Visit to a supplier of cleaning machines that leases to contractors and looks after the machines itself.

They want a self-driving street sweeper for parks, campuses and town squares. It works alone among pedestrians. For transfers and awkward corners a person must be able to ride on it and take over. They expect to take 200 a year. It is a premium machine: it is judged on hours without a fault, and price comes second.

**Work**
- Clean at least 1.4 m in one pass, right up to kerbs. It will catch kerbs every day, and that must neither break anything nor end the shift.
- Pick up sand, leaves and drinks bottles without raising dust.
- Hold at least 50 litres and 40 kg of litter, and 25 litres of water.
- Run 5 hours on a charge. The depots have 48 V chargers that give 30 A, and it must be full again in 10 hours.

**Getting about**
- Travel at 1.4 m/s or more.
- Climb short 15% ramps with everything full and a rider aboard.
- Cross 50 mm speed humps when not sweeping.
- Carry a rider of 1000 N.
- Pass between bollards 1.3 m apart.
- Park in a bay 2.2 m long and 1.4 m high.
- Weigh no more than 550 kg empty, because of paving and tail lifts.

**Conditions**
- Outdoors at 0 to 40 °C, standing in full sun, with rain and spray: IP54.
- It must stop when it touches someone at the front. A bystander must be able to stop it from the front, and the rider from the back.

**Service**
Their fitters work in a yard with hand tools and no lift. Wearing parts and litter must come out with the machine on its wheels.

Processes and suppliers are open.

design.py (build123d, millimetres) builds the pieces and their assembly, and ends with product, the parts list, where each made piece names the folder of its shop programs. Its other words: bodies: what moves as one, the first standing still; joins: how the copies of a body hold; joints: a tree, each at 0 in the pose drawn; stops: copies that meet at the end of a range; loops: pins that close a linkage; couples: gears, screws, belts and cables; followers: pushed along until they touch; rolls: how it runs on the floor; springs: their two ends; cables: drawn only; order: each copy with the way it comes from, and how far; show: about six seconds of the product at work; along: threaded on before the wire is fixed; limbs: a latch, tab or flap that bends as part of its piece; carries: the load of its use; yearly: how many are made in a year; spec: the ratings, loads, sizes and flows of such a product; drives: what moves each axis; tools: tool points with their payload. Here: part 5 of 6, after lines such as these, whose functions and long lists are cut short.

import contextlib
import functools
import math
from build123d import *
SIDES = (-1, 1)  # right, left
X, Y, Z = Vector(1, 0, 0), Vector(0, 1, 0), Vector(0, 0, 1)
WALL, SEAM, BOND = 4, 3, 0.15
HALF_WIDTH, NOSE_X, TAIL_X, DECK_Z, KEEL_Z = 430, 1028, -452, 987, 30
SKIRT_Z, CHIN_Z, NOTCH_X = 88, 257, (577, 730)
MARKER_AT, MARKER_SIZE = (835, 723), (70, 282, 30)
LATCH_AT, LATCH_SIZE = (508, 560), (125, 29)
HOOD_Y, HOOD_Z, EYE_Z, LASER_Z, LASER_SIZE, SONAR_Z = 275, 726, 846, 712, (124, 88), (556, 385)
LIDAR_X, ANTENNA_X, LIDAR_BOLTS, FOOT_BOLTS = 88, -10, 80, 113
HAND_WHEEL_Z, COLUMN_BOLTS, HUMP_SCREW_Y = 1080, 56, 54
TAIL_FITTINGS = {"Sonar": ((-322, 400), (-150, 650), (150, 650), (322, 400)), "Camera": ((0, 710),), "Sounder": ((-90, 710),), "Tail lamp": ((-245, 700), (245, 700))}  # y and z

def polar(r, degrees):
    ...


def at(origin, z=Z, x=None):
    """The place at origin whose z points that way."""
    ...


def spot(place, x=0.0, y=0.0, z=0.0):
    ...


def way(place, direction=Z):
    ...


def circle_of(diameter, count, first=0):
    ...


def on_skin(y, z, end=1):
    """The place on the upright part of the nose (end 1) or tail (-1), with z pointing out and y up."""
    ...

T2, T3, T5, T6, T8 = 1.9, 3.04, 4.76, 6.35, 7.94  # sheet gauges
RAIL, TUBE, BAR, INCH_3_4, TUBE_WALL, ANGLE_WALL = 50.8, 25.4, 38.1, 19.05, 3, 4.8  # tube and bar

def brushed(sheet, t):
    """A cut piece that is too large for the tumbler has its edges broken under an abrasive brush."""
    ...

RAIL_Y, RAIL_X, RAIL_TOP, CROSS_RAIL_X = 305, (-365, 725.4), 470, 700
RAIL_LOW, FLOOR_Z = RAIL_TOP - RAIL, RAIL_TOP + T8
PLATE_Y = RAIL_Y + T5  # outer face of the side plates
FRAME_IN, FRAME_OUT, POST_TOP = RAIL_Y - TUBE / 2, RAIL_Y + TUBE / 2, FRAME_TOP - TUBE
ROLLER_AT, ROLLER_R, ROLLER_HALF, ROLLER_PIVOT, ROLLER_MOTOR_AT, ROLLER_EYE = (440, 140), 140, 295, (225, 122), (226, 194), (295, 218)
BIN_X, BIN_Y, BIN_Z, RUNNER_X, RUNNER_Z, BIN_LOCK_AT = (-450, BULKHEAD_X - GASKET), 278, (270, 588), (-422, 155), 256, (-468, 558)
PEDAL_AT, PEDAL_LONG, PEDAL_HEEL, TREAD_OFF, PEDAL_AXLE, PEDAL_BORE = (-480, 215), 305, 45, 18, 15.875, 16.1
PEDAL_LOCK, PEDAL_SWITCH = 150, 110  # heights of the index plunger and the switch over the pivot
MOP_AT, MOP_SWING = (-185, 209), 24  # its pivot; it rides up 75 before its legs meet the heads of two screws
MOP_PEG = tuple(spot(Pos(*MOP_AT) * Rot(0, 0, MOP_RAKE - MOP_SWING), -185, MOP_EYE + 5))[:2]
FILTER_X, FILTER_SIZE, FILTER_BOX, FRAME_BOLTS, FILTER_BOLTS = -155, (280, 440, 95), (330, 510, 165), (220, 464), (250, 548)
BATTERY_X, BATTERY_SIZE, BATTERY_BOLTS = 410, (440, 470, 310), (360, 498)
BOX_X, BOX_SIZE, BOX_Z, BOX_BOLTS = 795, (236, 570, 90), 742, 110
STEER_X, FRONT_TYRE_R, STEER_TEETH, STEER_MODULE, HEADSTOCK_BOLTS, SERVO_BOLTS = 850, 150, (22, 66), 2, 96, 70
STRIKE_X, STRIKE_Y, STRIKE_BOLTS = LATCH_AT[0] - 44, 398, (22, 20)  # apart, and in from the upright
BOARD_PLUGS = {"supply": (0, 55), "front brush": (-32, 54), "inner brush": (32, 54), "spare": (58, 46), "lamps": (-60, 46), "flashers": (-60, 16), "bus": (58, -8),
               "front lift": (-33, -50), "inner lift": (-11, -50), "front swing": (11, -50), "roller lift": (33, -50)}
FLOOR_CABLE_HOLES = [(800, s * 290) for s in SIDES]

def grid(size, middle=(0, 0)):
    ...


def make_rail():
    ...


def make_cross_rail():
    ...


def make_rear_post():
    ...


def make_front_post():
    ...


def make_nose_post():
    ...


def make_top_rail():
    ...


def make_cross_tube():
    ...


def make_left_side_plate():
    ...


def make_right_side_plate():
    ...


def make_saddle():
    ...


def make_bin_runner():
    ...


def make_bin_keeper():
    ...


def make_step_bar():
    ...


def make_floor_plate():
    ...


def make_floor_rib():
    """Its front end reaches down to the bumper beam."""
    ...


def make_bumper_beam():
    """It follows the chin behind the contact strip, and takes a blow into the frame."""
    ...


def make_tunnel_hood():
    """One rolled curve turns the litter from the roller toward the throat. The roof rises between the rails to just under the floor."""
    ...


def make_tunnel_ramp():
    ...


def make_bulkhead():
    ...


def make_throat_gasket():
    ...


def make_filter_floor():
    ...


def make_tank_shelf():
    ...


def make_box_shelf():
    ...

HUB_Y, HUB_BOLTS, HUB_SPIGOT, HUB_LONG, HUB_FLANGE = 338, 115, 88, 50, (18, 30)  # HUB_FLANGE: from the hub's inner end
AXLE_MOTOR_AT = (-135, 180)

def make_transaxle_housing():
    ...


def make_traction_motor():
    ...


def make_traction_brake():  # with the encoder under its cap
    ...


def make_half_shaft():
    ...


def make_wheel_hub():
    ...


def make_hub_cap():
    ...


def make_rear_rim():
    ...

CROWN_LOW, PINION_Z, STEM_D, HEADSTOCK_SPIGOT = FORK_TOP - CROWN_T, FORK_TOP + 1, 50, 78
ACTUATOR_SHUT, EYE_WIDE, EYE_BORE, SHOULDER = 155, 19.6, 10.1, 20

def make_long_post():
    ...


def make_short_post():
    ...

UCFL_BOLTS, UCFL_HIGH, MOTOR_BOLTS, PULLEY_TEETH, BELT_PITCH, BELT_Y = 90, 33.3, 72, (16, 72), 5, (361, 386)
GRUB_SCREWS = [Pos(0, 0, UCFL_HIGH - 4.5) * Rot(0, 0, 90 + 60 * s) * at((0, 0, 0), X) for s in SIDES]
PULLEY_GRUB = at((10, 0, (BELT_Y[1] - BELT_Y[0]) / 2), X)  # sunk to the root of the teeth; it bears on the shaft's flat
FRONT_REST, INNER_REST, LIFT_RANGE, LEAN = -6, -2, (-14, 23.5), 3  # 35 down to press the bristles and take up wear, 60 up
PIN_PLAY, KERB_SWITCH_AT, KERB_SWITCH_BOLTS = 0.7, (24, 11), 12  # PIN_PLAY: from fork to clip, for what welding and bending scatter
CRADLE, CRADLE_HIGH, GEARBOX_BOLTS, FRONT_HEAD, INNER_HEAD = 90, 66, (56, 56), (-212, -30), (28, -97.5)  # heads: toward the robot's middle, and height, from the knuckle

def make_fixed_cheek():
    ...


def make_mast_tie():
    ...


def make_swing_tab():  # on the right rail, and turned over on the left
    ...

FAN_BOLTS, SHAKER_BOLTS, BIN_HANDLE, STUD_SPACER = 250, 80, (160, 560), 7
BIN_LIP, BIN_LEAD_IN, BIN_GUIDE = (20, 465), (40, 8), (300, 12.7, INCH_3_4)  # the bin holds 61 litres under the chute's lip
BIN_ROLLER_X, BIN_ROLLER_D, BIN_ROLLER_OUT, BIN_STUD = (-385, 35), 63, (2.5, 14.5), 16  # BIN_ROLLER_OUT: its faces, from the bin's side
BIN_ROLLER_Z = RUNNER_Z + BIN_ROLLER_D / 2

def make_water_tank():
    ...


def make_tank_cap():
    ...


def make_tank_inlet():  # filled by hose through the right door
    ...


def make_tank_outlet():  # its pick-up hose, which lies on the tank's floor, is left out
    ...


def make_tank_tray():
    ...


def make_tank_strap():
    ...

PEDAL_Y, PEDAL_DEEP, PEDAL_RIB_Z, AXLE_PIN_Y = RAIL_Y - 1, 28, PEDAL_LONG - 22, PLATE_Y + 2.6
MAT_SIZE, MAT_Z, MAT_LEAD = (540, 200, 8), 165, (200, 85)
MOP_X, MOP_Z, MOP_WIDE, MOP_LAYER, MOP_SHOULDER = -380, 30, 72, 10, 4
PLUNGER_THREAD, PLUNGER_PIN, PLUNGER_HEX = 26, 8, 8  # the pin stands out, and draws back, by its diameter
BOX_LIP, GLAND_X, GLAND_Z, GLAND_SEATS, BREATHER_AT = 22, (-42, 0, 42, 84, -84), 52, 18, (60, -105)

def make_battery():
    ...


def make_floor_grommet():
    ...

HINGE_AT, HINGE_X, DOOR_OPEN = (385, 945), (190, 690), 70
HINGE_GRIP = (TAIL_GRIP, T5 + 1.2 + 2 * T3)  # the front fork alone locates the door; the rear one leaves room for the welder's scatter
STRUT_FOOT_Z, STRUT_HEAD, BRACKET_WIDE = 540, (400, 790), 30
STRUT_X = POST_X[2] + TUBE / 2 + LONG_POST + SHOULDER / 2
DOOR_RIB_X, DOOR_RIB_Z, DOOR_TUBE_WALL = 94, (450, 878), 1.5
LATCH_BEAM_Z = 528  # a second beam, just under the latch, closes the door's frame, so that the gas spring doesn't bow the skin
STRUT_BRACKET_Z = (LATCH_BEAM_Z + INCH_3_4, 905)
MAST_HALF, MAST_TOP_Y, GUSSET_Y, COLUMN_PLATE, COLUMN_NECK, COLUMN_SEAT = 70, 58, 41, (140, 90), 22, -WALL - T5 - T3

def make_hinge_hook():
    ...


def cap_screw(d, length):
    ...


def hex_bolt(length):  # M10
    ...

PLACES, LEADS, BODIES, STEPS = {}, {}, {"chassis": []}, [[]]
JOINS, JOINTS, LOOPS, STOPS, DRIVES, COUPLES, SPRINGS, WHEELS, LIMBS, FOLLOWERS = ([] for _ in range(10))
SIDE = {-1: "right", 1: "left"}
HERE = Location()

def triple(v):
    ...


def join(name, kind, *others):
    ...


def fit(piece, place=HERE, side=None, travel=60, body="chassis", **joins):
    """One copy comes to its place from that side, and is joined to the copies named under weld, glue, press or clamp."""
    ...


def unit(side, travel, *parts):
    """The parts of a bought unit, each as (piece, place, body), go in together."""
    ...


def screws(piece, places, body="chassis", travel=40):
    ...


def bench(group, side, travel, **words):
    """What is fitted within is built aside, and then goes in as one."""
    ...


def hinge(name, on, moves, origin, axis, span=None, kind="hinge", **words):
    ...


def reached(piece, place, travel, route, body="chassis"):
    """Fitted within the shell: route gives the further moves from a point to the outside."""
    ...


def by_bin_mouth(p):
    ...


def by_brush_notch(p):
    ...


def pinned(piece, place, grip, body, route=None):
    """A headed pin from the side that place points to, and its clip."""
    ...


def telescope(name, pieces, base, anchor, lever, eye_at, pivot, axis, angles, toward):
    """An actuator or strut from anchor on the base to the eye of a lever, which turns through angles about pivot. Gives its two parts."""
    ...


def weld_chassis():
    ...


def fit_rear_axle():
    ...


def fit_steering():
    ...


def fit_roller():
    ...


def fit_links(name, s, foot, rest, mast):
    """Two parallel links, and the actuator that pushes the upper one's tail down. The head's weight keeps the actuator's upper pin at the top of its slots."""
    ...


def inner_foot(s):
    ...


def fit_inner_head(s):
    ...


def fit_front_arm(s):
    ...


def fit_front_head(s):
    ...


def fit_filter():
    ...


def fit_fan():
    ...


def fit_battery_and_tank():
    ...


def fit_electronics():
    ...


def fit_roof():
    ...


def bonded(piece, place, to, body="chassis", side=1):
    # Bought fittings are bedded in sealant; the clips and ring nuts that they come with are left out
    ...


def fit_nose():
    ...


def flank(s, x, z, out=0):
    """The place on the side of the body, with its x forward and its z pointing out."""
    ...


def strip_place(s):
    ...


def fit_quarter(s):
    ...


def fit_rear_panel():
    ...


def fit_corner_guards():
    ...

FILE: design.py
def fit_door(s):
    door, latch = f"{SIDE[s]} door", f"{SIDE[s]} latch"
    pivot, foot, head = Vector(STRUT_X, s * HINGE_AT[0], HINGE_AT[1]), Vector(STRUT_X, s * RAIL_Y, STRUT_FOOT_Z), Vector(STRUT_X, s * STRUT_HEAD[0], STRUT_HEAD[1])
    strike = Pos(STRIKE_X, s * STRIKE_Y, FLOOR_Z) * Rot(0, 0, 90 + 90 * s)
    keeper = fit("Latch strike", strike, s * Y, 60)
    screws("Screw M6x10", [strike * Pos(k * STRIKE_BOLTS[0] / 2, STRIKE_BOLTS[1], T3) for k in SIDES], travel=16)
    with bench(door, None, 0, path=[[0, 0, 22], [0, s * 160, 0]]):
        skin = fit(door.capitalize(), body=door)
        fit("Long strip", strip_place(s), s * Y, 30, door, glue=skin)
        bonded("Marker lens", flank(s, *MARKER_AT), bonded("Marker lamp", flank(s, *MARKER_AT, -WALL), skin, door, -1), door)
        lock = at((STRIKE_X, s * HALF_WIDTH, LATCH_AT[1]), s * Y, -s * X)
        lockset = unit(s * Y, 50, ("Latch body", flank(s, *LATCH_AT), door), ("Latch barrel", lock, latch))
        join(lockset[0], "glue", skin)
        with bench(door + " frame", -s * Y, 40):  # on 2 mm beads of polyurethane, which take up the skin's growth in the sun; drawn touching
            y = s * (HALF_WIDTH - WALL - INCH_3_4 / 2)
            frame = [fit("Strut bracket", at((STRUT_X + SHOULDER / 2 + T5, head.Y, sum(STRUT_BRACKET_Z) / 2), -s * Z, -X), body=door)]
            frame.append(fit("Door beam", at((DOOR_RIB_X - INCH_3_4 / 2, y, DOOR_RIB_Z[1] + INCH_3_4 / 2), X, Y), -X, 20, door, weld=frame[0]))
            frame.append(fit("Door rib", Pos(DOOR_RIB_X, y, DOOR_RIB_Z[0]), -Z, 20, door, weld=frame[1]))
            frame.append(fit("Door beam", at((DOOR_RIB_X + INCH_3_4 / 2, y, LATCH_BEAM_Z + INCH_3_4 / 2), X, Y), X, 20, door, weld=[frame[0], frame[2]]))
            for x in [x + k * (grip - T3) / 2 for x, grip in zip(HINGE_X, HINGE_GRIP) for k in SIDES]:
                fit("Hinge lug", Pos(x, 0, 0) * Rot(0, 0, 90 - 90 * s), Z, 20, door, weld=frame[1])
        join(skin, "glue", *frame)
        tongue = fit("Latch tongue", lock, -s * Y, 20, latch)
        unit(-X, 30, *telescope(f"{SIDE[s]} strut", ("Gas spring tube", "Gas spring rod"), "chassis", foot, door, head, pivot, s * X, (0, DOOR_OPEN), Y))
        screws("Shoulder screw", [at(head - X * SHOULDER / 2, -X)], door)
        screws("Jam nut", [at(head + X * (SHOULDER / 2 + T5), X)], door, 10)
    for piece, x, grip, route in zip(("Tail pin", "Hinge pin"), HINGE_X, HINGE_GRIP, (by_bin_mouth, by_brush_notch)):
        pinned(piece, at((x + grip / 2, s * HINGE_AT[0], HINGE_AT[1]), X, Z), grip, door, route)
    reached("Shoulder screw", at(foot + X * SHOULDER / 2, X), 40, by_brush_notch)
    hinge(door, "chassis", door, pivot, s * X, (0, DOOR_OPEN), after={latch: 90}, holds_by=[tongue, keeper])  # the latch holds it shut, and its gas spring open
    hinge(latch, door, latch, lock.position, s * Y, holds_by=lockset)


def fit_plunger(name, x, y, z):
    """Through a plate whose inner face lies at y. It is sprung in; a quarter turn parks it drawn back."""
    out = Y * math.copysign(1, y)
    lock = at(Vector(x, y, z) + out * (PLUNGER_THREAD - 0.3), out)
    with bench(name, out, 30):
        plunger = unit(None, 0, ("Plunger body", lock), ("Plunger pin", lock, name))
        fit("Plunger nut", at(Vector(x, y, z) + out * T5, out), -out, 30)
    hinge(name, "chassis", name, lock.position, out, (0, PLUNGER_PIN), "slide", holds_by=plunger)
    return plunger[1]


def fit_bin():
    with bench("bin", -X, 700):
        tub = fit("Bin tub", body="bin")
        bars = [fit("Bin roller bar", Pos(0, s * (BIN_Y - T2 - T6 / 2), 0), Z, BIN_Z[1] - BIN_Z[0], "bin", weld=tub) for s in SIDES]
        front, back = fit("Bin front", HERE, X, 20, "bin", weld=[tub, *bars]), fit("Bin back", HERE, -X, 20, "bin", weld=[tub, *bars])
        fit("Bin chute", HERE, Z, 270, "bin", weld=[tub, front])
        for s in SIDES:
            fit("Bin guide", Pos(BIN_X[1] - 10 - BIN_GUIDE[0] / 2, s * (BIN_Y + BIN_GUIDE[1] / 2), RAIL_LOW - 1.5 - BIN_GUIDE[2] / 2), s * Y, 20, "bin", weld=tub)
        lugs = [fit("Bin lug", Pos(0, s * (BIN_Y + T6 / 2), 0), s * Y, 20, "bin", weld=tub) for s in SIDES]
        fit("Bin handle", at((BIN_X[0], 0, BIN_HANDLE[1]), -X, Y), -X, 20, "bin")
        for s in SIDES:
            reached("Screw M6x12", at((BIN_X[0] + T2, s * BIN_HANDLE[0] / 2, BIN_HANDLE[1]), X), FILTER_X - BIN_X[0], lambda p: [Z * 80], "bin")
            for end, x in zip(("rear", "front"), BIN_ROLLER_X):
                roller, seat = f"{SIDE[s]} {end} bin roller", at((x, s * BIN_Y, BIN_ROLLER_Z), s * Y, X)
                unit(s * Y, 30, ("Bin roller stud", seat, "bin"), ("Bin roller", seat, roller))
                for piece, depth in (("Wide washer M8", T2 + T6), ("Jam nut", T2 + T6 + 2)):
                    reached(piece, seat * at((0, 0, -depth), -Z), 40, lambda p: [X * (FILTER_X - p.X), Z * 340], "bin")
                hinge(roller, "bin", roller, seat.position, Y)
        with bench("bin top", Z, 40):
            top = fit("Bin top", body="bin")
            for s in SIDES:
                fit("Bin top lip", Pos(0, s * (BIN_Y - 1.5 * T2 - 0.5), 0), -Z, 20, "bin", weld=top)
        join(top, "rests", tub, front, back)
    locks = {f"{SIDE[s]} bin lock": s for s in SIDES}
    pins = [fit_plunger(name, BIN_LOCK_AT[0], s * (FRAME_IN - T5), BIN_LOCK_AT[1]) for name, s in locks.items()]  # they keep it on its gasket
    hinge("bin", "chassis", "bin", (0, 0, BIN_Z[0]), -X, (0, 450), "slide", after={**dict.fromkeys([*locks, "pedal lock"], PLUNGER_PIN), "pedal": 90}, comes_out=True, holds_by=[pins[0], lugs[0]])
    STOPS.append({"joint": "bin", "at": 0, "between": [front, "Throat gasket-1"]})


def fit_pedal():
    pivot = Pos(PEDAL_AT[0], 0, PEDAL_AT[1])
    with bench("pedal", -X, 60):
        pedal = fit("Pedal", pivot, body="pedal")
        fit("Pedal rib", pivot * Pos(0, 0, PEDAL_RIB_Z), -X, 40, "pedal", weld=pedal)
        buffers = [bonded("Pedal buffer", pivot * at((TREAD_OFF, s * 250, PEDAL_RIB_Z), X), pedal, "pedal") for s in SIDES]
        bonded("Presence mat", pivot * at((TREAD_OFF, 0, MAT_Z), X, Y), pedal, "pedal")
    axle = fit("Pedal axle", pivot * at((0, 0, 0), Y, X), Y, 660)
    for s in SIDES:
        fit("Spring pin 4x24", pivot * at((-12, s * AXLE_PIN_Y, 0), X), -X, 30, press=axle)
    switch = pivot * at((0, RAIL_Y + 0.5, PEDAL_SWITCH), Y, X)
    with bench("pedal switch", Y, 8):
        fit("Pedal switch", switch)
        fit("Switch nut", switch * Pos(0, 0, T5 - 0.5), -Y, 20)
    plunger = fit_plunger("pedal lock", PEDAL_AT[0], RAIL_Y, PEDAL_AT[1] + PEDAL_LOCK)
    hinge("pedal", "chassis", "pedal", pivot.position, -Y, (0, 90), after={"pedal lock": PLUNGER_PIN}, holds_by=[plunger, pedal])
    STOPS.extend([{"joint": "pedal", "at": 90, "between": [pedal, "Step bar-1"]}, {"joint": "pedal", "at": 0, "between": [buffers[0], "Bin back-1"]}])


def fit_mop():
    """For smooth floors; two knobs take it off."""
    pegs = [screws("Screw M6x10", [at((MOP_PEG[0], s * PLATE_Y, MOP_PEG[1]), s * Y)], travel=14)[0] for s in SIDES]
    with bench("mop", -Z, 60):
        bar = layer = fit("Mop bar", body="mop")
        for k, piece in enumerate(("Mop cushion", "Mop cushion", "Mop pad")):
            layer = fit(piece, Pos(MOP_X, 0, MOP_Z - k * MOP_LAYER), -Z, 20, "mop", glue=layer)
    for s in SIDES:
        screws("Mop knob", [at((MOP_AT[0], s * (PLATE_Y + MOP_SHOULDER), MOP_AT[1]), s * Y)], travel=14)
    hinge("mop", "chassis", "mop", (MOP_AT[0], 0, MOP_AT[1]), Y, (0, MOP_SWING), holds_by="load")
    STOPS.append({"joint": "mop", "at": MOP_SWING, "between": [bar, pegs[0]]})


weld_chassis()
fit_battery_and_tank()
fit_rear_axle()
fit_steering()
fit_roller()
for s in SIDES:
    fit_links(f"{SIDE[s]} inner", s, inner_foot(s), INNER_REST, "chassis")
    fit_front_arm(s)
    fit_inner_head(s)
    fit_front_head(s)
fit_fan()
fit_electronics()
fit_roof()
fit_nose()
for s in SIDES:
    fit_quarter(s)
    fit_door(s)
fit_rear_panel()
fit_corner_guards()
fit_filter()
fit_bin()
fit_pedal()
fit_mop()

STEEL, ALUMINIUM, ACETAL = "mild steel S235", "aluminium 5052-H32", "acetal (POM)"
MADE = {
    ("ABS", "#f4f5f7 paint"): "Right door, Left door, Right quarter, Left quarter, Chin, Rear cover, Rear panel",
    ("ABS", "#44484f paint"): "Nose",
    ("ABS", "#6a6e76 paint"): "Deck, Hump",
    ("ABS", "#2c2e33 paint"): "Right pod, Left pod",
    ("ABS", "#26282c plastic"): "Long strip, Short strip",
    ("PA12", "#44484f paint"): "Sonar hood, Camera hood, Laser pocket",
    ("PA12", "#f4f5f7 paint"): "Charge flap",
    ("PA12", "#d8d8d4 plastic"): "Charge pocket",
    ("PA12", "#26282c plastic"): "Belt guard, Gear guard",
    ("acrylic", "#dcd8a0 plastic"): "Marker lens, Pod lens",
    ("acrylic", "#dfe6e6 plastic"): "Gauge lens",
    (STEEL, "#232427 paint"): "Rail, Cross rail, Right side plate, Left side plate, Bulkhead, Tunnel ramp, Tunnel hood, Step bar, Floor plate, Floor rib, Saddle, Bin runner, Long post, Short post, Fixed cheek, Swing cheek, Mast tie, "
                              "Mast cap, Swing post, Rear post, Front post, Nose post, Top rail, Cross tube, Hinge hook, Strut bracket, Door beam, Door rib, Column plate, Column gusset, Box shelf, Tank shelf, Filter floor, Fork crown, Fork leg, "
                              "Hinge lug, Column pad, Outrigger, Knuckle, Cradle gusset, Bumper beam, Bin keeper, Swing tab, Roller hatch, Lift arm, Idler arm, Motor arm, Arm hub, Cradle, Cradle end, Sensor mast, Pedal rib, Mop bar, Shaker frame",
    (STEEL, "#77787c paint"): "Lift link, Link tail, Spring bar, Knuckle cheek, Knuckle plate, Knuckle tongue, Cross arm, Cross arm rib, Cross arm boss, Cradle foot, Guard disc, Hub cap",
    ("case-hardening steel 16MnCr5", "#232427 paint"): "Steering stem",
    ("steel DC01", "#77787c paint"): "Brush cover",
    ("steel S700MC", "#232427 paint"): "Pedal",
    (STEEL, "zinc steel"): "Skirt strip, Flap strip, Tank tray, Tank strap, Side bracket, Nose bracket, Tail bracket, Roof bracket, Latch strike, Rail bracket, End disc, Chin strap, Axle spacer, Bearing spacer, Headstock, Brush hub, Corner guard",
    ("steel C45", "zinc steel"): "Front axle, Pedal axle, Pivot shaft, Idler stub, Drive stub, Link pin, Tail pin, Knuckle pin, Hinge pin",
    ("steel C45", "blackened steel"): "Wheel hub, Steering gear, Steering pinion",
    ("stainless steel 304", "stainless steel"): "Grab rail, Rail arm, Filter spring",
    ("phosphor bronze", "bronze"): "Knuckle bush",
    ("aluminium 6061-T6", "#44484f paint"): "Bin guide",
    ("aluminium 6061-T6", "aluminium"): "Swing housing, Roller hub",
    ("aluminium 6061-T6", "#26282c paint"): "Lidar foot, Brush spindle",
    (ALUMINIUM, "aluminium"): "Filter tray, Filter hood, Filter hood end, Box tray, Box end, Box lid",
    (ALUMINIUM, "#44484f paint"): "Bin tub, Bin front, Bin back, Bin top, Bin top lip, Bin chute, Bin lug, Bin roller bar",
    (ACETAL, "#1e1e1e plastic"): "Link bush, Eye spacer, Pivot bush",
    (ACETAL, "#77787c plastic"): "Guard ring",
    ("HDPE", "#e8e8e0 plastic"): "Water tank",
    ("rubber NR", "#8c2a2a rubber"): "Side skirt, Rear flap",
    ("rubber NR", "black rubber"): "Front flap",
    ("foam", "black foam"): "Throat gasket, Filter gasket, Lid gasket, Mop cushion",
    ("felt", "#5a6470 felt"): "Mop pad",
    ("FR4", "green"): "Brush board",
}


def bought(name, material, finish, grams, *threads):
    return {"bought": name, "material": material, "finish": finish, "grams": grams, **({"threads": list(threads)} if threads else {})}


def thread(d, start, end, male=False, pitch=None):
    return {"male": male, "d": d, "pitch": pitch or {3: 0.5, 5: 0.8, 6: 1, 8: 1.25, 10: 1.5}[d], "from": triple(start), "to": triple(end)}


def tapped(d, points, z0, z1):
    return [thread(d, (x, y, z0), (x, y, z1)) for x, y in points]


TRANSAXLE = "transaxle with differential, 32:1, 96 N m at the wheels, brushless motor 48 V 1000 W 3000 rpm with encoder, spring-applied brake 10 N m"
SERVO = "servo gear motor 48 V 400 W with driver and encoder, planetary gearbox 20:1, flange 60"
ACTUATOR = "electric linear actuator 24 V 2 A, 1500 N, 8 mm/s, stroke 50, with Hall encoder and end switches"
BRUSH_MOTOR = "worm gear motor 24 V 90 W, 5 A, 30:1, 90 rpm, 6.5 N m, sealed, with suppression capacitors"
ROLLER_MOTOR = "brushless motor 48 V 750 W 3000 rpm, 2.4 N m, with driver and Hall encoder"
FAN, LIDAR = "centrifugal fan 48 V 300 W, brushless motor with driver, 3000 rpm", "3D lidar 16 lines, 12 V 10 W"
REAR_WHEEL, FRONT_WHEEL, UCFL = "solid rubber wheel 320 x 85, 5 bolts on 115", "solid rubber wheel 300 x 80", "sealed ball bearing in a two-bolt flange housing, bore 20"
COLUMN_UNIT, LATCH, STRUT = "steer-by-wire column unit with angle encoder and friction brake 2 N m", "flush quarter-turn latch with key", "gas spring 200 N, stroke 170, with eyes"
FRONT_STOP, REAR_STOP = (f"emergency stop button 22 mm, {d} mm head, twist release, 2 NC" for d in (58, 28))
PLUNGER, BIN_ROLLER = "index plunger M16x1.5, pin 8, travel 8, with rest position", "steel roller 63 x 12 with a sealed 6201 ball bearing, on an M8 stud 8.8 with a locking patch, 170 kg"
HEADLAMP, LOWER_BEARING, UPPER_BEARING = "sealed LED headlamp 24 V 10 W, round", "taper roller bearing 32008", "taper roller bearing 30206"
FASTENERS = {"Screw M": ("ISO4762", " with thread lock"), "Screw M6x30": ("ISO4762", " with a nylon locking patch"), "Bolt M": ("ISO4017", " with thread lock"),
             "Wheel bolt M": ("ISO4017", ""), "Button screw M": ("ISO7380", "")}
STOP_THREAD = thread(22, (0, 0, -1), (0, 0, -14), True, 1.5)
BOUGHT = {
    "Transaxle housing": bought(TRANSAXLE, "aluminium and steel", "aluminium", 19000),
    "Traction motor": bought(TRANSAXLE, "steel and copper", "black paint", 9000),
    "Traction brake": bought(TRANSAXLE, "steel", "zinc steel", 2000),
    "Half shaft": bought(TRANSAXLE, "steel", "bright steel", 1500, *tapped(10, [(0, 0)], HUB_LONG - 2, 20)),
    "Rear rim": bought(REAR_WHEEL, "steel", "#1c1e26 paint", 3000),
    "Rear tyre": bought(REAR_WHEEL, "rubber", "#2e2e2e rubber", 4800),
    "Front wheel": bought(FRONT_WHEEL, "cast iron", "#77787c paint", 6000),
    "Front tyre": bought(FRONT_WHEEL, "rubber", "#2e2e2e rubber", 2900),
    "Steering servo": bought(SERVO, "steel and aluminium", "black paint", 2900, *tapped(5, circle_of(SERVO_BOLTS, 4, 45), 0, 12)),
    "Servo shaft": bought(SERVO, "steel", "bright steel", 100, *tapped(5, [(0, 0)], PINION_Z - FLOOR_Z + 1, PINION_Z - FLOOR_Z + 16)),
    "Lower taper bearing cone": bought(LOWER_BEARING, "bearing steel 100Cr6", "bright steel", 180),
    "Lower taper bearing cup": bought(LOWER_BEARING, "bearing steel 100Cr6", "bright steel", 90),
    "Upper taper bearing cone": bought(UPPER_BEARING, "bearing steel 100Cr6", "bright steel", 150),
    "Upper taper bearing cup": bought(UPPER_BEARING, "bearing steel 100Cr6", "bright steel", 80),
    "Stem seal": bought("shaft seal 50 x 68 x 8", "rubber NBR", "black rubber", 20),
    "Stem nut": bought("self-locking slotted round nut KM6, M30 x 1.5", "steel", "zinc steel", 43, thread(30, (0, 0, 0), (0, 0, 7), pitch=1.5)),
    "Encoder magnet": bought("diametric magnet 10 x 4", "neodymium", "nickel", 2),
    "Steering encoder": bought("absolute magnetic encoder 14 bit, CAN, 12 V, flange 80", "aluminium", "aluminium", 160),
    "Actuator housing": bought(ACTUATOR, "aluminium and zinc", "aluminium", 680),
    "Actuator rod": bought(ACTUATOR, "stainless steel", "chrome", 200),
    "Gas spring tube": bought(STRUT, "steel", "black paint", 220),
    "Gas spring rod": bought(STRUT, "steel", "chrome", 100),
    "Roller brush": bought("roller brush 280 x 590, polypropylene bristles on a tube core", "PP", "#b8bc6a plastic", 4200),
    "Flange bearing housing": bought(UCFL, "cast iron", "green paint", 390),
    "Flange bearing insert": bought(UCFL, "bearing steel 100Cr6", "bright steel", 72, *[thread(6, spot(grub, z=10), spot(grub, z=14)) for grub in GRUB_SCREWS]),
    "Roller motor": bought(ROLLER_MOTOR, "steel and copper", "black paint", 5600, *tapped(6, circle_of(MOTOR_BOLTS, 4, 45), 0, -14)),
    "Roller motor shaft": bought(ROLLER_MOTOR, "steel", "bright steel", 80),
    "Motor pulley": bought("timing pulley HTD 5M, 16 teeth, for 25 mm belt", "steel", "zinc steel", 90, thread(6, spot(PULLEY_GRUB, z=-4), spot(PULLEY_GRUB, z=2))),
    "Roller pulley": bought("timing pulley HTD 5M, 72 teeth, for 25 mm belt", "aluminium", "aluminium", 560),
    "Roller belt": bought("timing belt HTD 5M, 25 wide, 670 long", "rubber CR", "black rubber", 60),
    "Brush gearmotor": bought(BRUSH_MOTOR, "aluminium and steel", "#aeb2ba paint", 3200, *tapped(6, grid(GEARBOX_BOLTS), 0, 14)),
    "Brush shaft": bought(BRUSH_MOTOR, "steel", "bright steel", 230, *tapped(8, [(0, 0)], -37, -18)),
    "Side brush": bought("side brush 440 mm, polypropylene bristles", "PP", "#17181c plastic", 1300),
    "Push spring": bought("compression spring 4 x 34 x 103.5, 10 coils, 8.3 N/mm, on a telescopic guide with ball eyes, wire EN 10270-3 1.4310", "stainless steel 302", "stainless steel", 260),
    "Pull spring": bought("extension spring 4 x 34 x 56.5, 10 open coils, 8.3 N/mm, on screw plugs with ball eyes, wire EN 10270-3 1.4310", "stainless steel 302", "stainless steel", 210),
    "Swing spring": bought("extension spring 3 x 24 x 107, 26 coils, 3.4 N/mm, with reduced hooks, wire EN 10270-1 DH, zinc plated", "spring steel", "zinc steel", 100),
    "Mist nozzle": bought("mist nozzle 0.4 mm on a bent lance, M8", "stainless steel 304", "stainless steel", 45, thread(8, (0, 0, -T5 / 2), (0, 0, 7), True)),
    "Panel filter": bought("pleated polyester panel filter 280 x 440 x 95, 4 m2", "PET", "#7fa6d8 plastic", 1900),
    "Shaker motor": bought("vibration motor 24 V 30 W, with a keyed socket", "aluminium and steel", "aluminium", 900),
    "Fan housing": bought(FAN, "aluminium and steel", "black paint", 4200),
    "Fan impeller": bought(FAN, "aluminium", "aluminium", 450),
    "Tank cap": bought("vented push-in tank cap for a 50 mm hole", "rubber EPDM", "#2455a4 rubber", 35),
    "Tank outlet": bought("push-in tank outlet with pick-up hose and strainer, 8 mm barb", "rubber EPDM", "black rubber", 8),
    "Tank inlet": bought("push-in tank inlet with a garden hose coupling and a float valve", "rubber EPDM", "#2455a4 rubber", 25),
    "Water pump": bought("diaphragm pump 24 V 25 W, 2 L/min, with pressure switch and solenoid valve", "PP and steel", "black plastic", 800),
    "Battery": bought("LiFePO4 battery 48 V 240 Ah in a steel case, with BMS protection, CAN, thermistors and isolator", "steel", "#2d4a70 paint", 100000),
    "Traction controller": bought("brushless motor controller 48 V 80 A, CAN, with brake output", "aluminium", "aluminium", 1700),
    "Main contactor": bought("contactor 48 V 150 A with precharge, 125 A main fuse and branch fuses", "PA6-GF30", "black plastic", 900),
    "Converter 24 V": bought("DC converter 48 V to 24 V, 80 A, potted", "aluminium", "aluminium", 2900),
    "Charge fuse": bought("fuse 58 V 50 A in a sealed holder", "PA6-GF30", "black plastic", 90),
    "Converter 12 V": bought("isolated DC converter 48 V to 12 V, 10 A", "aluminium", "aluminium", 300),
    "Computer": bought("fanless navigation computer 12 V 40 W with IMU, CAN and Ethernet", "aluminium", "black paint", 2200),
    "Safety relay": bought("configurable two-channel safety relay 12 V, 8 inputs", "PA6", "yellow plastic", 220),
    "Router": bought("cellular router 12 V with Ethernet switch", "aluminium", "black paint", 350),
    "Cable gland": bought("membrane grommet for 7 cables of 3 to 7 mm, IP65, for a 32 mm hole", "rubber EPDM", "black rubber", 8),
    "Breather": bought("push-in membrane vent, IP67, for a 12 mm hole", "rubber EPDM", "black rubber", 2),
    "Floor grommet": bought("rubber grommet 50 x 45 for 8 mm plate", "rubber EPDM", "black rubber", 9),
    "Hood grommet": bought("rubber membrane grommet 12 x 6 for 3 mm sheet", "rubber EPDM", "black rubber", 1),
    "Lidar base": bought(LIDAR, "aluminium", "aluminium", 300, *tapped(6, circle_of(LIDAR_BOLTS, 3), 0, 13)),
    "Lidar window": bought(LIDAR, "PC", "#0c3c40 plastic", 400),
    "Lidar cap": bought(LIDAR, "aluminium", "aluminium", 140),
    "Tube plug": bought("ribbed plug for tube 1 1/2 x 1 inch", "LDPE", "black plastic", 6),
    "Antenna": bought("GNSS and cellular roof antenna", "ASA", "#8e9094 plastic", 140),
    "Depth camera": bought("depth camera 12 V 4 W, IP65", "aluminium", "#2c2e33 paint", 90),
    "Driving recorder": bought("driving recorder camera 12 V 2 W, slot front 44 x 13, IP67", "PC", "black plastic", 10),
    "Front laser": bought("solid-state laser scanner 12 V 5 W", "aluminium", "#1c1e22 paint", 170),
    "Camera": bought("flush camera 12 V, 20 mm, IP67", "PC", "black plastic", 20),
    "Sonar": bought("ultrasonic sensor 12 V, 20 mm, IP67", "PBT-GF30", "black plastic", 12),
    "Bumper strip": bought("contact safety edge 9 x 17, cut to length", "rubber EPDM", "#4a4e58 rubber", 140),
    "Headlamp": bought(HEADLAMP, "aluminium", "chrome", 300),
    "Headlamp lens": bought(HEADLAMP, "PC", "#f2f4ea plastic", 40),
    "Marker lamp": bought("LED panel lamp 24 V 4 W, amber", "PC", "white plastic", 150),
    "Pod lamp": bought("LED panel lamp 24 V 2 W, amber", "PC", "white plastic", 45),
    "Charge gauge": bought("LED bar display 12 V with CAN", "PC", "#35b24a plastic", 15),
    "Charge socket": bought("charging socket 48 V 50 A with interlock contact", "PA6-GF30", "black plastic", 70),
    "Front stop body": bought(FRONT_STOP, "PA6", "black plastic", 60, STOP_THREAD),
    "Front stop head": bought(FRONT_STOP, "PA6", "#d2203a plastic", 25),
    "Rear stop body": bought(REAR_STOP, "PA6", "#c9c3a0 plastic", 45, STOP_THREAD),
    "Rear stop head": bought(REAR_STOP, "PA6", "#b0202c plastic", 9),
    "Drive lever": bought("single-axis Hall joystick 12 V, 22 mm, sprung to neutral, with neutral switch, IP67", "PA6", "black plastic", 90, STOP_THREAD),
    "Key switch": bought("key switch 22 mm, off - manual - auto, IP65", "PA6", "black plastic", 50, STOP_THREAD),
    "Presence mat": bought("pressure-sensitive switch mat 540 x 200 x 8, IP67", "rubber NBR", "black rubber", 950),
    "Pedal switch": bought("inductive proximity switch M12 x 1, 12 V, IP67", "brass", "nickel", 25, thread(12, (0, 0, 0), (0, 0, 28), True, 1)),
    "Switch nut": bought("thin nut M12 x 1", "brass", "nickel", 5, thread(12, (0, 0, 0), (0, 0, 4), pitch=1)),
    "Kerb switch": bought("inductive proximity switch, block 12 x 20 x 18 with brass inserts, 12 V, IP67", "PBT-GF30 and brass", "black plastic", 10, *tapped(3, [(0, s * KERB_SWITCH_BOLTS / 2) for s in SIDES], 0, 8)),
    "Tail lamp": bought("sealed LED tail lamp 24 V 2 W, red", "PC", "#b0202c plastic", 45),
    "Sounder": bought("warning sounder 12 V, 85 dB, IP67", "PC", "black plastic", 25),
    "Stop nut": bought("panel nut M22 x 1.5", "PA6", "grey plastic", 4, thread(22, (0, 0, 0), (0, 0, 6), pitch=1.5)),
    "Column unit": bought(COLUMN_UNIT, "aluminium", "black paint", 700, *tapped(6, circle_of(COLUMN_BOLTS, 4, 45), COLUMN_SEAT, COLUMN_SEAT - 16)),
    "Column shaft": bought(COLUMN_UNIT, "steel", "bright steel", 190, *tapped(8, [(0, 0)], 72, 52)),
    "Hand wheel": bought("steering wheel 260 mm, polyurethane on steel", "polyurethane and steel", "#1e2026 plastic", 1100),
    "Latch body": bought(LATCH, "zinc", "black paint", 170),
    "Latch barrel": bought(LATCH, "zinc", "chrome", 50),
    "Latch tongue": bought(LATCH, "steel", "zinc steel", 20),
    "Bin handle": bought("bow handle 160 x 12, M6", "aluminium", "aluminium", 65, *tapped(6, [(s * BIN_HANDLE[0] / 2, 0) for s in SIDES], 0, 15)),
    "Bin roller": bought(BIN_ROLLER, "steel", "zinc steel", 275),
    "Bin roller stud": bought(BIN_ROLLER, "steel", "zinc steel", 28, thread(8, (0, 0, 0), (0, 0, -BIN_STUD), True)),
    "Pedal buffer": bought("rubber buffer 20 x 12", "rubber EPDM", "black rubber", 5),
    "Mop knob": bought("star knob M8 x 8 with a shoulder 10 x 4 and a nylon locking patch", "PA6 and steel", "black plastic", 20, thread(8, (0, 0, -MOP_SHOULDER), (0, 0, -MOP_SHOULDER - 8), True)),
    "Hatch knob": bought("star knob M6 x 10 with a nylon locking patch", "PA6 and steel", "black plastic", 14, thread(6, (0, 0, 0), (0, 0, -10), True)),
    "Bail screw": bought("thumb screw M6 x 14 with a folding bail and a nylon locking patch", "steel", "zinc steel", 14, thread(6, (0, 0, 0), (0, 0, -14), True)),
    "Shoulder screw": bought("shoulder screw 10 x 20, M8, ISO 7379, with thread lock", "alloy steel 12.9", "blackened steel", 27, thread(8, (0, 0, -SHOULDER), (0, 0, -SHOULDER - 11), True)),
    "Plunger body": bought(PLUNGER, "steel", "zinc steel", 35, thread(16, (0, 0, -1), (0, 0, -PLUNGER_THREAD), True, 1.5)),
    "Plunger pin": bought(PLUNGER, "steel and PA6", "black plastic", 35),
    "Plunger nut": {"bought": "ISO4035 M16x1.5", "finish": "zinc flake"},
    "Jam nut": {"bought": "ISO4035 M8", "finish": "zinc flake"},
    "Clinch nut": {"bought": "CLINCH M5"},
    "Flap magnet": {"bought": "MAGNET 6x3"},
    "Filter spacer": bought("spacer tube 10 x 6.4 x 122", "stainless steel 304", "stainless steel", 45),
    "Stud spacer": bought("spacer tube 10 x 6.4 x 7", "steel", "zinc steel", 2),
    "Lid spacer": bought("spacer tube 8 x 5.3 x 4", "aluminium", "aluminium", 0.3),
    "Spring pin 4x24": bought("slotted spring pin ISO 8752 4 x 24", "spring steel", "blackened steel", 1.5),
    "Small washer M6": {"bought": "ISO7089 M6", "finish": "zinc flake"},
    "Pin washer": {"bought": "ISO7089 M10", "finish": "zinc flake"},
    "Spring pin 8x40": bought("slotted spring pin ISO 8752 8 x 40", "spring steel", "blackened steel", 9),
    "Drive lug pin": bought("slotted spring pin ISO 8752 8 x 90", "spring steel", "blackened steel", 21),
    "Washer M5": bought("shaft end washer M5, 20 x 3", "steel", "zinc steel", 7),
    "Washer M6": bought("large washer ISO7093 M6, 18 x 1.6", "steel", "zinc steel", 3),
    "Wide washer M8": bought("large washer ISO7093 M8, 24 x 2", "steel", "zinc steel", 6),
    "Washer M8": bought("shaft end washer M8, 30 x 4", "steel", "zinc steel", 20),
    "Washer M10": bought("large washer ISO7093 M10, 30 x 2.5", "steel", "zinc steel", 12),
    "Grub screw": {"bought": "ISO4026 M6x5"},
    "Flap pin": {"bought": "ISO2338 3x80, stainless A2", "finish": "stainless steel"},
    "Pin clip": {"bought": "DIN6799 8"},
    "Standoff": {"bought": "STANDOFF M3x12"},
    **{f"Bearing {size} {ring} ring": {"bought": f"BEARING {size}, 2RS"} for size in (6005, 6204) for ring in ("inner", "outer")},
    **{piece: {"bought": f"{standard} {piece.split()[-1]}{lock}", "finish": "zinc flake"} for kind, (standard, lock) in FASTENERS.items() for piece in PLACES if piece.startswith(kind)},
}


# ---------------------------------------------------------------- Harness
# Each lead is drawn as one cable with all its cores, and the water hoses are listed with them; plugs, ties and clips are left out
CABLES, TAKEN = [], {}
BLACK, RED, ORANGE, GREY, BLUE = (f"{colour} rubber" for colour in ("black", "#b02020", "#e07010", "#808080", "#3a6fc0"))
OUTER_LANE, INNER_LANE, UNDER_RAIL, ROOF_LANE = 338, 268, 324, 968


def cable(d, finish, *points):
    """Runs straight between corners, which are rounded. A point is on the chassis, or is (body, point)."""
    bodies, line = zip(*[(p[0], Vector(p[1])) if isinstance(p, tuple) and isinstance(p[0], str) else ("chassis", Vector(p)) for p in points])
    runs = [b - a for a, b in zip(line, line[1:])]
    through = [[bodies[0], line[0], runs[0]]]
    for k, (before, after) in enumerate(zip(runs, runs[1:]), 1):
        room = min(before.length * (0.9 if k == 1 else 0.48), after.length * (0.9 if k == len(runs) - 1 else 0.48))
        reach = min(room, max(5 * d, 25) * max(0.6, math.tan(math.radians(before.get_angle(after) / 2))))
        through += [[bodies[k], line[k] - before.normalized() * reach, before], [bodies[k], line[k] + after.normalized() * reach, after]]
    through.append([bodies[-1], line[-1], runs[-1]])
    CABLES.append({"d": d, "finish": finish, "through": [[body, [round(c, 1) for c in p], triple(run.normalized())] for body, p, run in through]})


def into(place, x, y, z, side, lead=30, body="chassis"):
    """The last two points of a cable that comes to (x, y, z) of a place from that side."""
    end = spot(place, x, y, z)
    return (body, end + way(place, side) * lead), (body, end)


def terminal(piece, x, y, z, side, lead=30, copy_number=0):
    return into(PLACES[piece][copy_number], x, y, z, side, lead)


def seat_in(hole, radius, seats):
    """Cables that share a hole lie side by side in it."""
    TAKEN[hole] = TAKEN.get(hole, -1) + 1
    return polar(radius, 360 / seats * TAKEN[hole]) if TAKEN[hole] < seats else (0, 0)


def leaves_box(s, k):
    """The points before and behind a grommet, and the cable's offset in the loom."""
    u, v = seat_in((s, k), GLAND_SEATS / 2, 6)
    x, z = BOX_X + GLAND_X[k] + u, BOX_Z + GLAND_Z + v
    return [(x, s * 256, z), (x, s * (OUTER_LANE + v), z)], u, v


def through_floor(s):
    u, v = seat_in(s, 16, 9)
    return Vector(*FLOOR_CABLE_HOLES[s > 0]) + Vector(u, s * v)


def from_board(s, plug):
    end = spot(PLACES["Brush board"][s > 0], *BOARD_PLUGS[plug], 1.6)
    return [end, end + Z * 56]


def from_plug(s, plug, inside, *onward):
    """A lead whose plug stands right before its grommet leaves the box in one bend."""
    (end, top), (x, y, z) = from_board(s, plug), inside
    corners = [(end.X, end.Y, z), (x, s * 280, z)] if math.hypot(end.X - x, end.Y - y) < 40 else [top, inside]
    return [end, *corners, *onward]


def from_computer(s):
    TAKEN["port", s] = k = TAKEN.get(("port", s), -1) + 1
    return terminal("Computer", 70 - 9 * k, s * 80, 45, s * Y, 40)[::-1]


def from_relay(x):
    return terminal("Safety relay", x, 30, 34, Z, 16)[::-1]


def relay_lead(s):
    """From a free input of the safety relay, under the lid to the end of the box on that side."""
    TAKEN["input"] = k = TAKEN.get("input", -1) + 1
    start, (_, top) = terminal("Safety relay", 7 * k - 20, -30, 34, Z, 44)[::-1]
    return [start, (top.X, top.Y, top.Z), (top.X - 70, s * 200, top.Z)]


def down_to_brushes(s, plug=None, low=396):
    (inside, outside), u, v = leaves_box(s, 1)
    hole = through_floor(s)
    return [*(from_plug(s, plug, inside) if plug else [*from_computer(s), inside]), outside, (outside[0], outside[1], 640), hole + Z * 540, hole + Z * low]


def along_arm(s, y):
    """Down beside the mast, and along the lower link under the inner spring."""
    name = f"{SIDE[s]} front"
    return [(name + " mast", (890, s * y, 380)), (name + " mast", (940, s * y, 152)), (name + " knuckle", (1060, s * y, 142))]


def wire_brushes(s):
    front, inner = f"{SIDE[s]} front", f"{SIDE[s]} inner"
    cable(6, BLACK, *down_to_brushes(s, "front brush"), *along_arm(s, 243), (front + " cross arm", (1185, s * 255, 146)), *into(LEADS[front + " brush"], 0, 170, 39, Y, 55, front + " cross arm"))
    cable(6, BLACK, *down_to_brushes(s, "inner brush"), *into(LEADS[inner + " brush"], 0, 140, 75, Z, 60, inner + " knuckle"))
    cable(5, GREY, *down_to_brushes(s, "front lift", 415), *into(LEADS[front + " lift"], 15, 0, 16, -Z, 34, front + " lift case"))  # over the mast's tie
    cable(5, GREY, *down_to_brushes(s, "inner lift"), *into(LEADS[inner + " lift"], -59.5, 0, 30, -X, 90, inner + " lift case"))
    cable(3, GREY, *down_to_brushes(s), *along_arm(s, 257), *into(PLACES["Kerb switch"][s > 0], 0, -s * 10, 5, -s * Y, 22, front + " knuckle"))
    swing = LEADS[front + " swing"]
    cable(5, GREY, *down_to_brushes(s, "front swing"), *into(swing, 0, math.copysign(21.5, -way(swing, Y).Z), 30, Y * math.copysign(1, -way(swing, Y).Z), 22, front + " swing case"))
    hole, nozzle = through_floor(s), PLACES["Mist nozzle"][s > 0]
    cable(6, BLACK, *terminal("Water pump", s * 15, -38, 62, Z, 50)[::-1], hole + Z * 590, hole + Z * 396, *along_arm(s, 250), (front + " knuckle", (1096, s * 254, 174)),
          *into(nozzle, 0, 0, 7, Z, 30, front + " cross arm"))


def wire_flank(s):
    k = s > 0
    for d, start, end in ((4, from_board(s, "flashers"), terminal("Pod lamp", 0, 0, -8, -Z, 110, k)), (4, from_computer(s), terminal("Camera", 0, 0, -22, -Z, 30, 1 + k)),
                          (3, from_computer(s), terminal("Charge gauge", 0, 0, -10, -Z, 50, k))):
        grommet, u, v = leaves_box(s, 0)
        cable(d, BLACK, *start, *grommet, (-50, grommet[1][1], grommet[1][2] + u / 2 - 20), *end)
    grommet, u, v = leaves_box(s, 2)
    door = f"{SIDE[s]} door"
    cable(4, BLACK, *from_board(s, "flashers"), *grommet, (790, s * 350, 915), (door, (820, s * 392, 915)), *into(PLACES["Marker lamp"][k], 0, 0, -8, -Z, 28, door))


def to_nose(s):
    grommet, u, v = leaves_box(s, 3)
    return [*grommet, (955 + u, grommet[1][1] - s * 10, 770 + v)]


def wire_nose(s):
    k = s > 0
    cable(4, BLACK, *from_board(s, "lamps"), *to_nose(s), (996, s * 280, 600), *terminal("Headlamp", 0, 50, -24, Y, 40, k))
    low, high = 3 * k + 1, 3 * k + 2
    cable(3, GREY, *from_computer(s), *to_nose(s), *into(on_skin(s * HOOD_Y, HOOD_Z), 0, 3, -1, -Z))  # the sonars of a side share one bus lead
    cable(3, GREY, *into(on_skin(s * HOOD_Y, HOOD_Z), 4, 3, -1, -Z)[::-1], (960, s * 365, 700), (976, s * 392, 500), *terminal("Sonar", 0, 0, -22, -Z, 16, high))  # outside the sweep of the mast's cap
    cable(3, GREY, *terminal("Sonar", 4, 0, -22, -Z, 22, high)[::-1], *terminal("Sonar", 0, 0, -22, -Z, 22, low))


def to_roof(s):
    grommet, u, v = leaves_box(s, 2)
    y = s * (70 + 3 * u + v)
    return [*grommet, (grommet[1][0], grommet[1][1], 880 + u), (750, y, 900), (700, y, ROOF_LANE), (225, y, ROOF_LANE), (200, y / 2, 1030)]


def to_floor(s, z):
    grommet, u, v = leaves_box(s, 2)
    return [*grommet, (grommet[1][0], grommet[1][1], z)]


def under_rail(z, x):
    hole = through_floor(1)
    return [hole + Z * 560, hole + Z * z, (720, UNDER_RAIL, z), (x, UNDER_RAIL, z)]

def wire_power():
    contactor = lambda x, y: terminal("Main contactor", x, y, 72, Z, 60)[::-1]
    for y, finish in ((110, RED), (150, BLACK)):
        cable(10, finish, *terminal("Battery", BATTERY_SIZE[0] / 2 + 16, y, 200, X, 120)[::-1], *terminal("Main contactor", 20, y - 140, 72, Z, 128))
        cable(10, finish, terminal("Main contactor", -35, y - 130, 30, -X)[1], terminal("Traction controller", 80, y - 150, 30, X)[1])
    cable(15, ORANGE, *terminal("Charge socket", 0, -4, -20, -Z, 39)[::-1], (-36, -INNER_LANE, 710), (690, -INNER_LANE, 640), *terminal("Charge fuse", 0, -20, 34, Z, 128))
    cable(15, ORANGE, terminal("Charge fuse", 0, 20, 34, Z)[1], *terminal("Battery", BATTERY_SIZE[0] / 2 + 16, 70, 200, X, 56))
    cable(12, ORANGE, *terminal("Main contactor", -5, -40, 40, -Y, 190)[::-1], *terminal("Converter 24 V", 85, 55, 45, X, 34))
    cable(7, ORANGE, *contactor(-22, -30), *terminal("Steering servo", 0, 30, 132, Y, 70))
    cable(7, ORANGE, *contactor(-22, 0), (840, INNER_LANE, 625), (-40, INNER_LANE, 625), (-60, INNER_LANE, 870), *terminal("Fan housing", 0, 50, 112, Y, 70))
    cable(8, ORANGE, *contactor(-22, 25), *under_rail(402, 300), *[("roller arms", (ROLLER_MOTOR_AT[0], UNDER_RAIL, z)) for z in (330, ROLLER_MOTOR_AT[1] + 43)])
    hole = Vector(*FLOOR_CABLE_HOLES[1])
    cable(12, ORANGE, *terminal("Traction controller", 30, 60, 34, Y, 40)[::-1], hole + Z * 372, (700, UNDER_RAIL, 372), (-115, UNDER_RAIL, 372), (-115, UNDER_RAIL, 108), (AXLE_MOTOR_AT[0], 190, 108), (AXLE_MOTOR_AT[0], 150, AXLE_MOTOR_AT[1] - 55))
    cable(6, GREY, *terminal("Traction controller", 0, 0, 52, Z, 50)[::-1], *under_rail(388, -140), (-140, UNDER_RAIL, 172), (-140, 286, 172))
    cable(6, ORANGE, *contactor(0, 30), (930, OUTER_LANE, 700), *leaves_box(1, 3)[0][::-1], (835, 225, 818), (850, -130, 818), *terminal("Converter 12 V", 0, 0, 24, Z, 48))
    for k, finish in zip(SIDES, (RED, BLACK)):  # 6 mm2 each
        cable(6, finish, *(p + Y * k * 3.6 for p in from_board(-1, "supply")), *to_floor(-1, 620), *terminal("Converter 24 V", 30 + 8 * k, -20, 66, Z, 70))
        cable(6, finish, *(p + Y * k * 3.6 for p in from_board(1, "supply")), *to_floor(1, 720), (816 + 4 * k, 60, 700), (816 + 4 * k, -60, 700), *terminal("Converter 24 V", 46 + 8 * k, 20, 66, Z, 90))
    cable(5, RED, *terminal("Converter 12 V", -27.5, 20, 18, -X, 20)[::-1], *terminal("Computer", 45, -80, 20, -Y, 24))
    cable(4, RED, *terminal("Converter 12 V", 12, 40, 18, Y, 30)[:0:-1], *terminal("Router", 0, -60, 18, -Y, 30)[1:])
    cable(4, RED, *terminal("Converter 12 V", 20, -20, 30, Z, 44)[::-1], *terminal("Safety relay", 20, -10, 34, Z, 40))


def wire_controls():
    for s in SIDES:
        cable(4, GREY, *from_board(s, "bus"), *from_computer(s)[::-1])
    cable(4, BLUE, terminal("Computer", 85, 0, 30, X)[1], terminal("Router", -18, 0, 30, -X)[1])
    cable(4, GREY, *from_computer(1), *terminal("Safety relay", -15, -15, 34, Z, 16))
    cable(4, GREY, *from_computer(1), *to_floor(1, 600), *terminal("Traction controller", 50, 0, 52, Z, 60))
    cable(4, GREY, *from_computer(-1), *to_floor(-1, 660), *terminal("Steering servo", 0, -30, 182, -Y, 60))
    cable(4, GREY, *terminal("Steering servo", 30, 0, 182, X, 58)[::-1], terminal("Steering encoder", 0, 0, 24, Z)[1])
    cable(4, GREY, *terminal("Traction controller", 80, 40, 20, X, 20)[::-1], *terminal("Main contactor", -35, 32, 50, -X, 14))  # the bus goes on to the roller motor and the fan
    cable(4, RED, *from_relay(-15), *leaves_box(1, 3)[0][1:], (945, OUTER_LANE, 760), *terminal("Main contactor", 22, 30, 72, Z, 50))
    cable(4, RED, *from_relay(0), *leaves_box(1, 3)[0][1:], (867, OUTER_LANE, 880), *terminal("Front stop body", 0, 0, -42, -Z, 50))
    cable(4, RED, *terminal("Front stop body", 4, 4, -42, -Z, 30)[::-1], (690, -OUTER_LANE, 858), (100, -OUTER_LANE, 858), (70, -OUTER_LANE, 885), (-100, -OUTER_LANE, 885), *terminal("Rear stop body", 0, 0, -42, -Z, 50))
    cable(3, RED, *from_relay(15), *to_nose(1)[1:], (1000, 110, 600), (1000, 110, 430), (968, 110, 330), (968, 110, 240), (NOSE_X + 3, 110, 240), (NOSE_X + 3, 110, CHIN_Z))
    cable(5, BLUE, *from_computer(-1), *to_roof(-1), *terminal("Lidar base", 0, 0, 0, -Z, 90))
    cable(5, BLUE, *from_computer(1), *to_roof(1), *terminal("Depth camera", 0, 0, -14, -Z, 60))
    cable(4, BLUE, *from_computer(-1), *to_roof(-1), *terminal("Driving recorder", 0, 0, -14, -Z, 60))
    cable(4, GREY, *from_computer(1), *to_roof(1), (40, 30, 1030), *terminal("Column unit", 0, 0, -72, -Z, 30))
    cable(3, BLACK, *terminal("Router", 0, -40, 55, Z, 18)[::-1], *to_roof(-1), *terminal("Antenna", 0, 0, -12, -Z, 70))
    cable(4, BLUE, *from_computer(-1), *to_nose(-1), (935, -80, 712), *terminal("Front laser", 0, 0, -10, -Z, 28))
    cable(4, BLUE, *from_computer(-1), *to_nose(-1), (960, -80, 846), *terminal("Camera", 0, 0, -22, -Z, 40))
    cable(3, GREY, *into(on_skin(-HOOD_Y, HOOD_Z), -4, 3, -1, -Z)[::-1], (970, -100, 620), *terminal("Sonar", 0, 0, -22, -Z, 40, 6))
    cable(3, GREY, *terminal("Sonar", 4, 0, -22, -Z, 13, 6)[::-1], *terminal("Sonar", 0, 0, -22, -Z, 13, 7))
    cable(5, GREY, *down_to_brushes(-1, "roller lift"), (720, -UNDER_RAIL, 396), (460, -UNDER_RAIL, 396), *into(LEADS["roller lift"], 21.5, 0, 30, X, 40, "roller lift case"))
    cable(5, BLACK, *from_board(-1, "spare"), *to_floor(-1, 640), (830, -260, 630), *terminal("Water pump", 0, 20, 53, Z, 80))
    slack = [spot(PLACES["Shaker motor"][0], x, y, 30) for x, y in ((235, 0), (130, 0), (130, 190), (-90, 190), (-90, 110), (80, 110), (80, 0), (34, 0))]  # 750 in the hood: the tray comes right out before it is unplugged
    cable(5, BLACK, *from_board(1, "spare"), *leaves_box(1, 0)[0], (100, OUTER_LANE, 760), *slack)
    cable(11, BLUE, *terminal("Tank outlet", 0, 0, 20, Z, 70)[::-1], (600, -OUTER_LANE, 700), (600, -INNER_LANE, 600), (930, -250, 600), *terminal("Water pump", 0, -50, 62, Z, 50)[1:])


def to_tail(s):
    """Along the side, and in over the filter's hood."""
    grommet, u, v = leaves_box(s, 4)
    return [*grommet, (u - 230, grommet[1][1], 812 + u), (u - 270, s * 240 + v, 812 + u)]


def to_pedal(x):
    grommet, u, v = leaves_box(1, 4)
    y = OUTER_LANE + v / 2
    return [*relay_lead(1), *grommet, (680 + u, y, 760), (680 + u, y, 500 + u), (x + u, y, 500 + u)]


def on_tail(y, z, across=0):
    return into(on_skin(y, z, -1), across, 0, -22, -Z, 28)


def wire_tail():
    for s, lamp in zip(SIDES, TAIL_FITTINGS["Tail lamp"]):
        cable(4, BLACK, *from_plug(s, "lamps", *to_tail(s)), (-390, s * 240, 812), *on_tail(*lamp))
    right, inner_right, inner_left, left = TAIL_FITTINGS["Sonar"]
    for d, finish, (y, z) in ((4, BLUE, *TAIL_FITTINGS["Camera"]), (3, BLACK, *TAIL_FITTINGS["Sounder"]), (3, GREY, inner_right)):
        cable(d, finish, *from_computer(-1), *to_tail(-1), (-390, y / 2 - 130, 800), *on_tail(y, z))
    cable(3, GREY, *on_tail(*inner_right, -4)[::-1], *on_tail(*inner_left, 4))
    for s, high, low in ((-1, inner_right, right), (1, inner_left, left)):
        cable(3, GREY, *on_tail(*high, -4 * s)[::-1], (-392, s * 304, 640), (-392, s * 304, 470), *on_tail(*low))
    cable(4, GREY, *from_computer(1), *to_tail(1)[:-1], *terminal("Drive lever", 0, 0, -42, -Z, 110))
    cable(4, RED, *relay_lead(1), *to_tail(1), *terminal("Key switch", 0, 0, -42, -Z, 110))
    cable(4, RED, *to_pedal(-385), (-400, OUTER_LANE, 242), (-452, OUTER_LANE, 242), *terminal("Pedal switch", 6, 0, 32, X, 22))
    y, z = MAT_LEAD
    ahead, inboard, low = MOP_AT[0] + 31, RAIL_Y - 11, 178  # it passes the side plate ahead of the mop's leg, and runs back on the inside
    past_mop = [(MOP_AT[0], OUTER_LANE, 380), (ahead, UNDER_RAIL, 310), (ahead, UNDER_RAIL, low), (ahead, inboard, low), (-380, inboard, low), (-400, y, low)]
    cable(4, RED, *to_pedal(MOP_AT[0]), *past_mop, (-450, y, 155), *[("pedal", (PEDAL_AT[0] + u, y, PEDAL_AT[1] + v)) for u, v in ((-14, -58), (-14, z), (TREAD_OFF, z))])
    cable(3, RED, *relay_lead(-1), *leaves_box(-1, 0)[0], (0, -OUTER_LANE, 740), *terminal("Charge socket", 0, 10, -20, -Z, 22))
    cable(4, GREY, *from_computer(1), *leaves_box(1, 4)[0], (690, OUTER_LANE, 715), (690, 230, 715), *terminal("Battery", BATTERY_SIZE[0] / 2 + 16, 190, 200, X, 40))


for s in SIDES:
    wire_brushes(s)
    wire_flank(s)
    wire_nose(s)
wire_power()
wire_controls()
wire_tail()


# ---------------------------------------------------------------- At work
def stroke(name, end):
    return next(joint for joint in JOINTS if joint["name"] == name)["range"][end]


def brushes(turns):
    return {**{f"{SIDE[s]} {unit} brush": 360 * turns for s in SIDES for unit in ("front", "inner")}, "roller": 1000 * turns, "fan": 2000 * turns}


def lifts(share):
    return {"roller lift": share * stroke("roller lift", 0), **{name: share * stroke(name, 1) for s in SIDES for unit in ("front", "inner") for name in [f"{SIDE[s]} {unit} lift"]}}


def swing(share, end=0):
    """End 0 draws the front brushes in, and end 1 spreads them."""
    return {name: share * stroke(name, end) for s in SIDES for name in [f"{SIDE[s]} front swing"]}


SHOW = [
    {"move": {"roll": 500, **brushes(1.5), **swing(0.6, 1)}, "seconds": 1.5, "steady": True},
    {"move": {"roll": 800, **brushes(3), **swing(0.9), "steering": 40, "hand wheel": 120}, "seconds": 1.3, "steady": True},
    {"move": {"roll": 1100, **brushes(4.5), **swing(0), "steering": -40, "hand wheel": -120}, "seconds": 1.4, "steady": True},
    {"move": {"roll": 1300, **brushes(5), **lifts(0.9), "steering": 0, "hand wheel": 0}, "seconds": 1.1},
    {"move": {"roll": 1500, **brushes(6), **lifts(0)}, "seconds": 1},
]


def placed(piece, shape):
    return [place * shape for place in PLACES[piece]]


if __name__ == "__main__":
    assembly = Compound(children=[
        *placed("Cross rail", make_cross_rail()),  # Cross rail
        *placed("Rail", make_rail()),  # Rail
        *placed("Right side plate", brushed(make_right_side_plate(), T5)),  # Right side plate
        *placed("Left side plate", brushed(make_left_side_plate(), T5)),  # Left side plate
        *placed("Bumper beam", brushed(make_bumper_beam(), T8)),  # Bumper beam
        *placed("Bin keeper", make_bin_keeper()),  # Bin keeper
        *placed("Swing tab", make_swing_tab()),  # Swing tab
        *placed("Bulkhead", brushed(make_bulkhead(), T3)),  # Bulkhead
        *placed("Tunnel ramp", brushed(make_tunnel_ramp(), T2)),  # Tunnel ramp
        *placed("Tunnel hood", brushed(make_tunnel_hood(), T2)),  # Tunnel hood
        *placed("Step bar", make_step_bar()),  # Step bar
        *placed("Floor plate", brushed(make_floor_plate(), T8)),  # Floor plate
        *placed("Long post", make_long_post()),  # Long post
        *placed("Saddle", make_saddle()),  # Saddle
        *placed("Bin runner", make_bin_runner()),  # Bin runner
        *placed("Floor rib", make_floor_rib()),  # Floor rib
        *placed("Short post", make_short_post()),  # Short post
        *placed("Fixed cheek", make_fixed_cheek()),  # Fixed cheek
        *placed("Mast tie", make_mast_tie()),  # Mast tie
        *placed("Rear post", make_rear_post()),  # Rear post
        *placed("Front post", make_front_post()),  # Front post
        *placed("Nose post", make_nose_post()),  # Nose post
        *placed("Box shelf", make_box_shelf()),  # Box shelf
        *placed("Tank shelf", make_tank_shelf()),  # Tank shelf
        *placed("Top rail", make_top_rail()),  # Top rail
        *placed("Hinge hook", make_hinge_hook()),  # Hinge hook
        *placed("Filter floor", make_filter_floor()),  # Filter floor
        *placed("Cross tube", make_cross_tube()),  # Cross tube
        *placed("Floor grommet", make_floor_grommet()),  # Floor grommet
        *placed("Throat gasket", make_throat_gasket()),  # Throat gasket
        *placed("Battery", make_battery()),  # Battery
        *placed("Screw M8x12", cap_screw(8, 12)),  # Screw M8x12
        *placed("Tank tray", make_tank_tray()),  # Tank tray
        *placed("Water tank", make_water_tank()),  # Water tank
        *placed("Tank strap", make_tank_strap()),  # Tank strap
        *placed("Screw M6x12", cap_screw(6, 12)),  # Screw M6x12
        *placed("Tank cap", make_tank_cap()),  # Tank cap
        *placed("Tank outlet", make_tank_outlet()),  # Tank outlet
        *placed("Tank inlet", make_tank_inlet()),  # Tank inlet
        *placed("Transaxle housing", make_transaxle_housing()),  # Transaxle housing
        *placed("Traction motor", make_traction_motor()),  # Traction motor
        *placed("Traction brake", make_traction_brake()),  # Traction brake
        *placed("Half shaft", make_half_shaft()),  # Half shaft
        *placed("Bolt M10x25", hex_bolt(25)),  # Bolt M10x25
        *placed("Wheel hub", make_wheel_hub()),  # Wheel hub
        *placed("Hub cap", make_hub_cap()),  # Hub cap
        *placed("Rear rim", make_rear_rim()),  # Rear rim
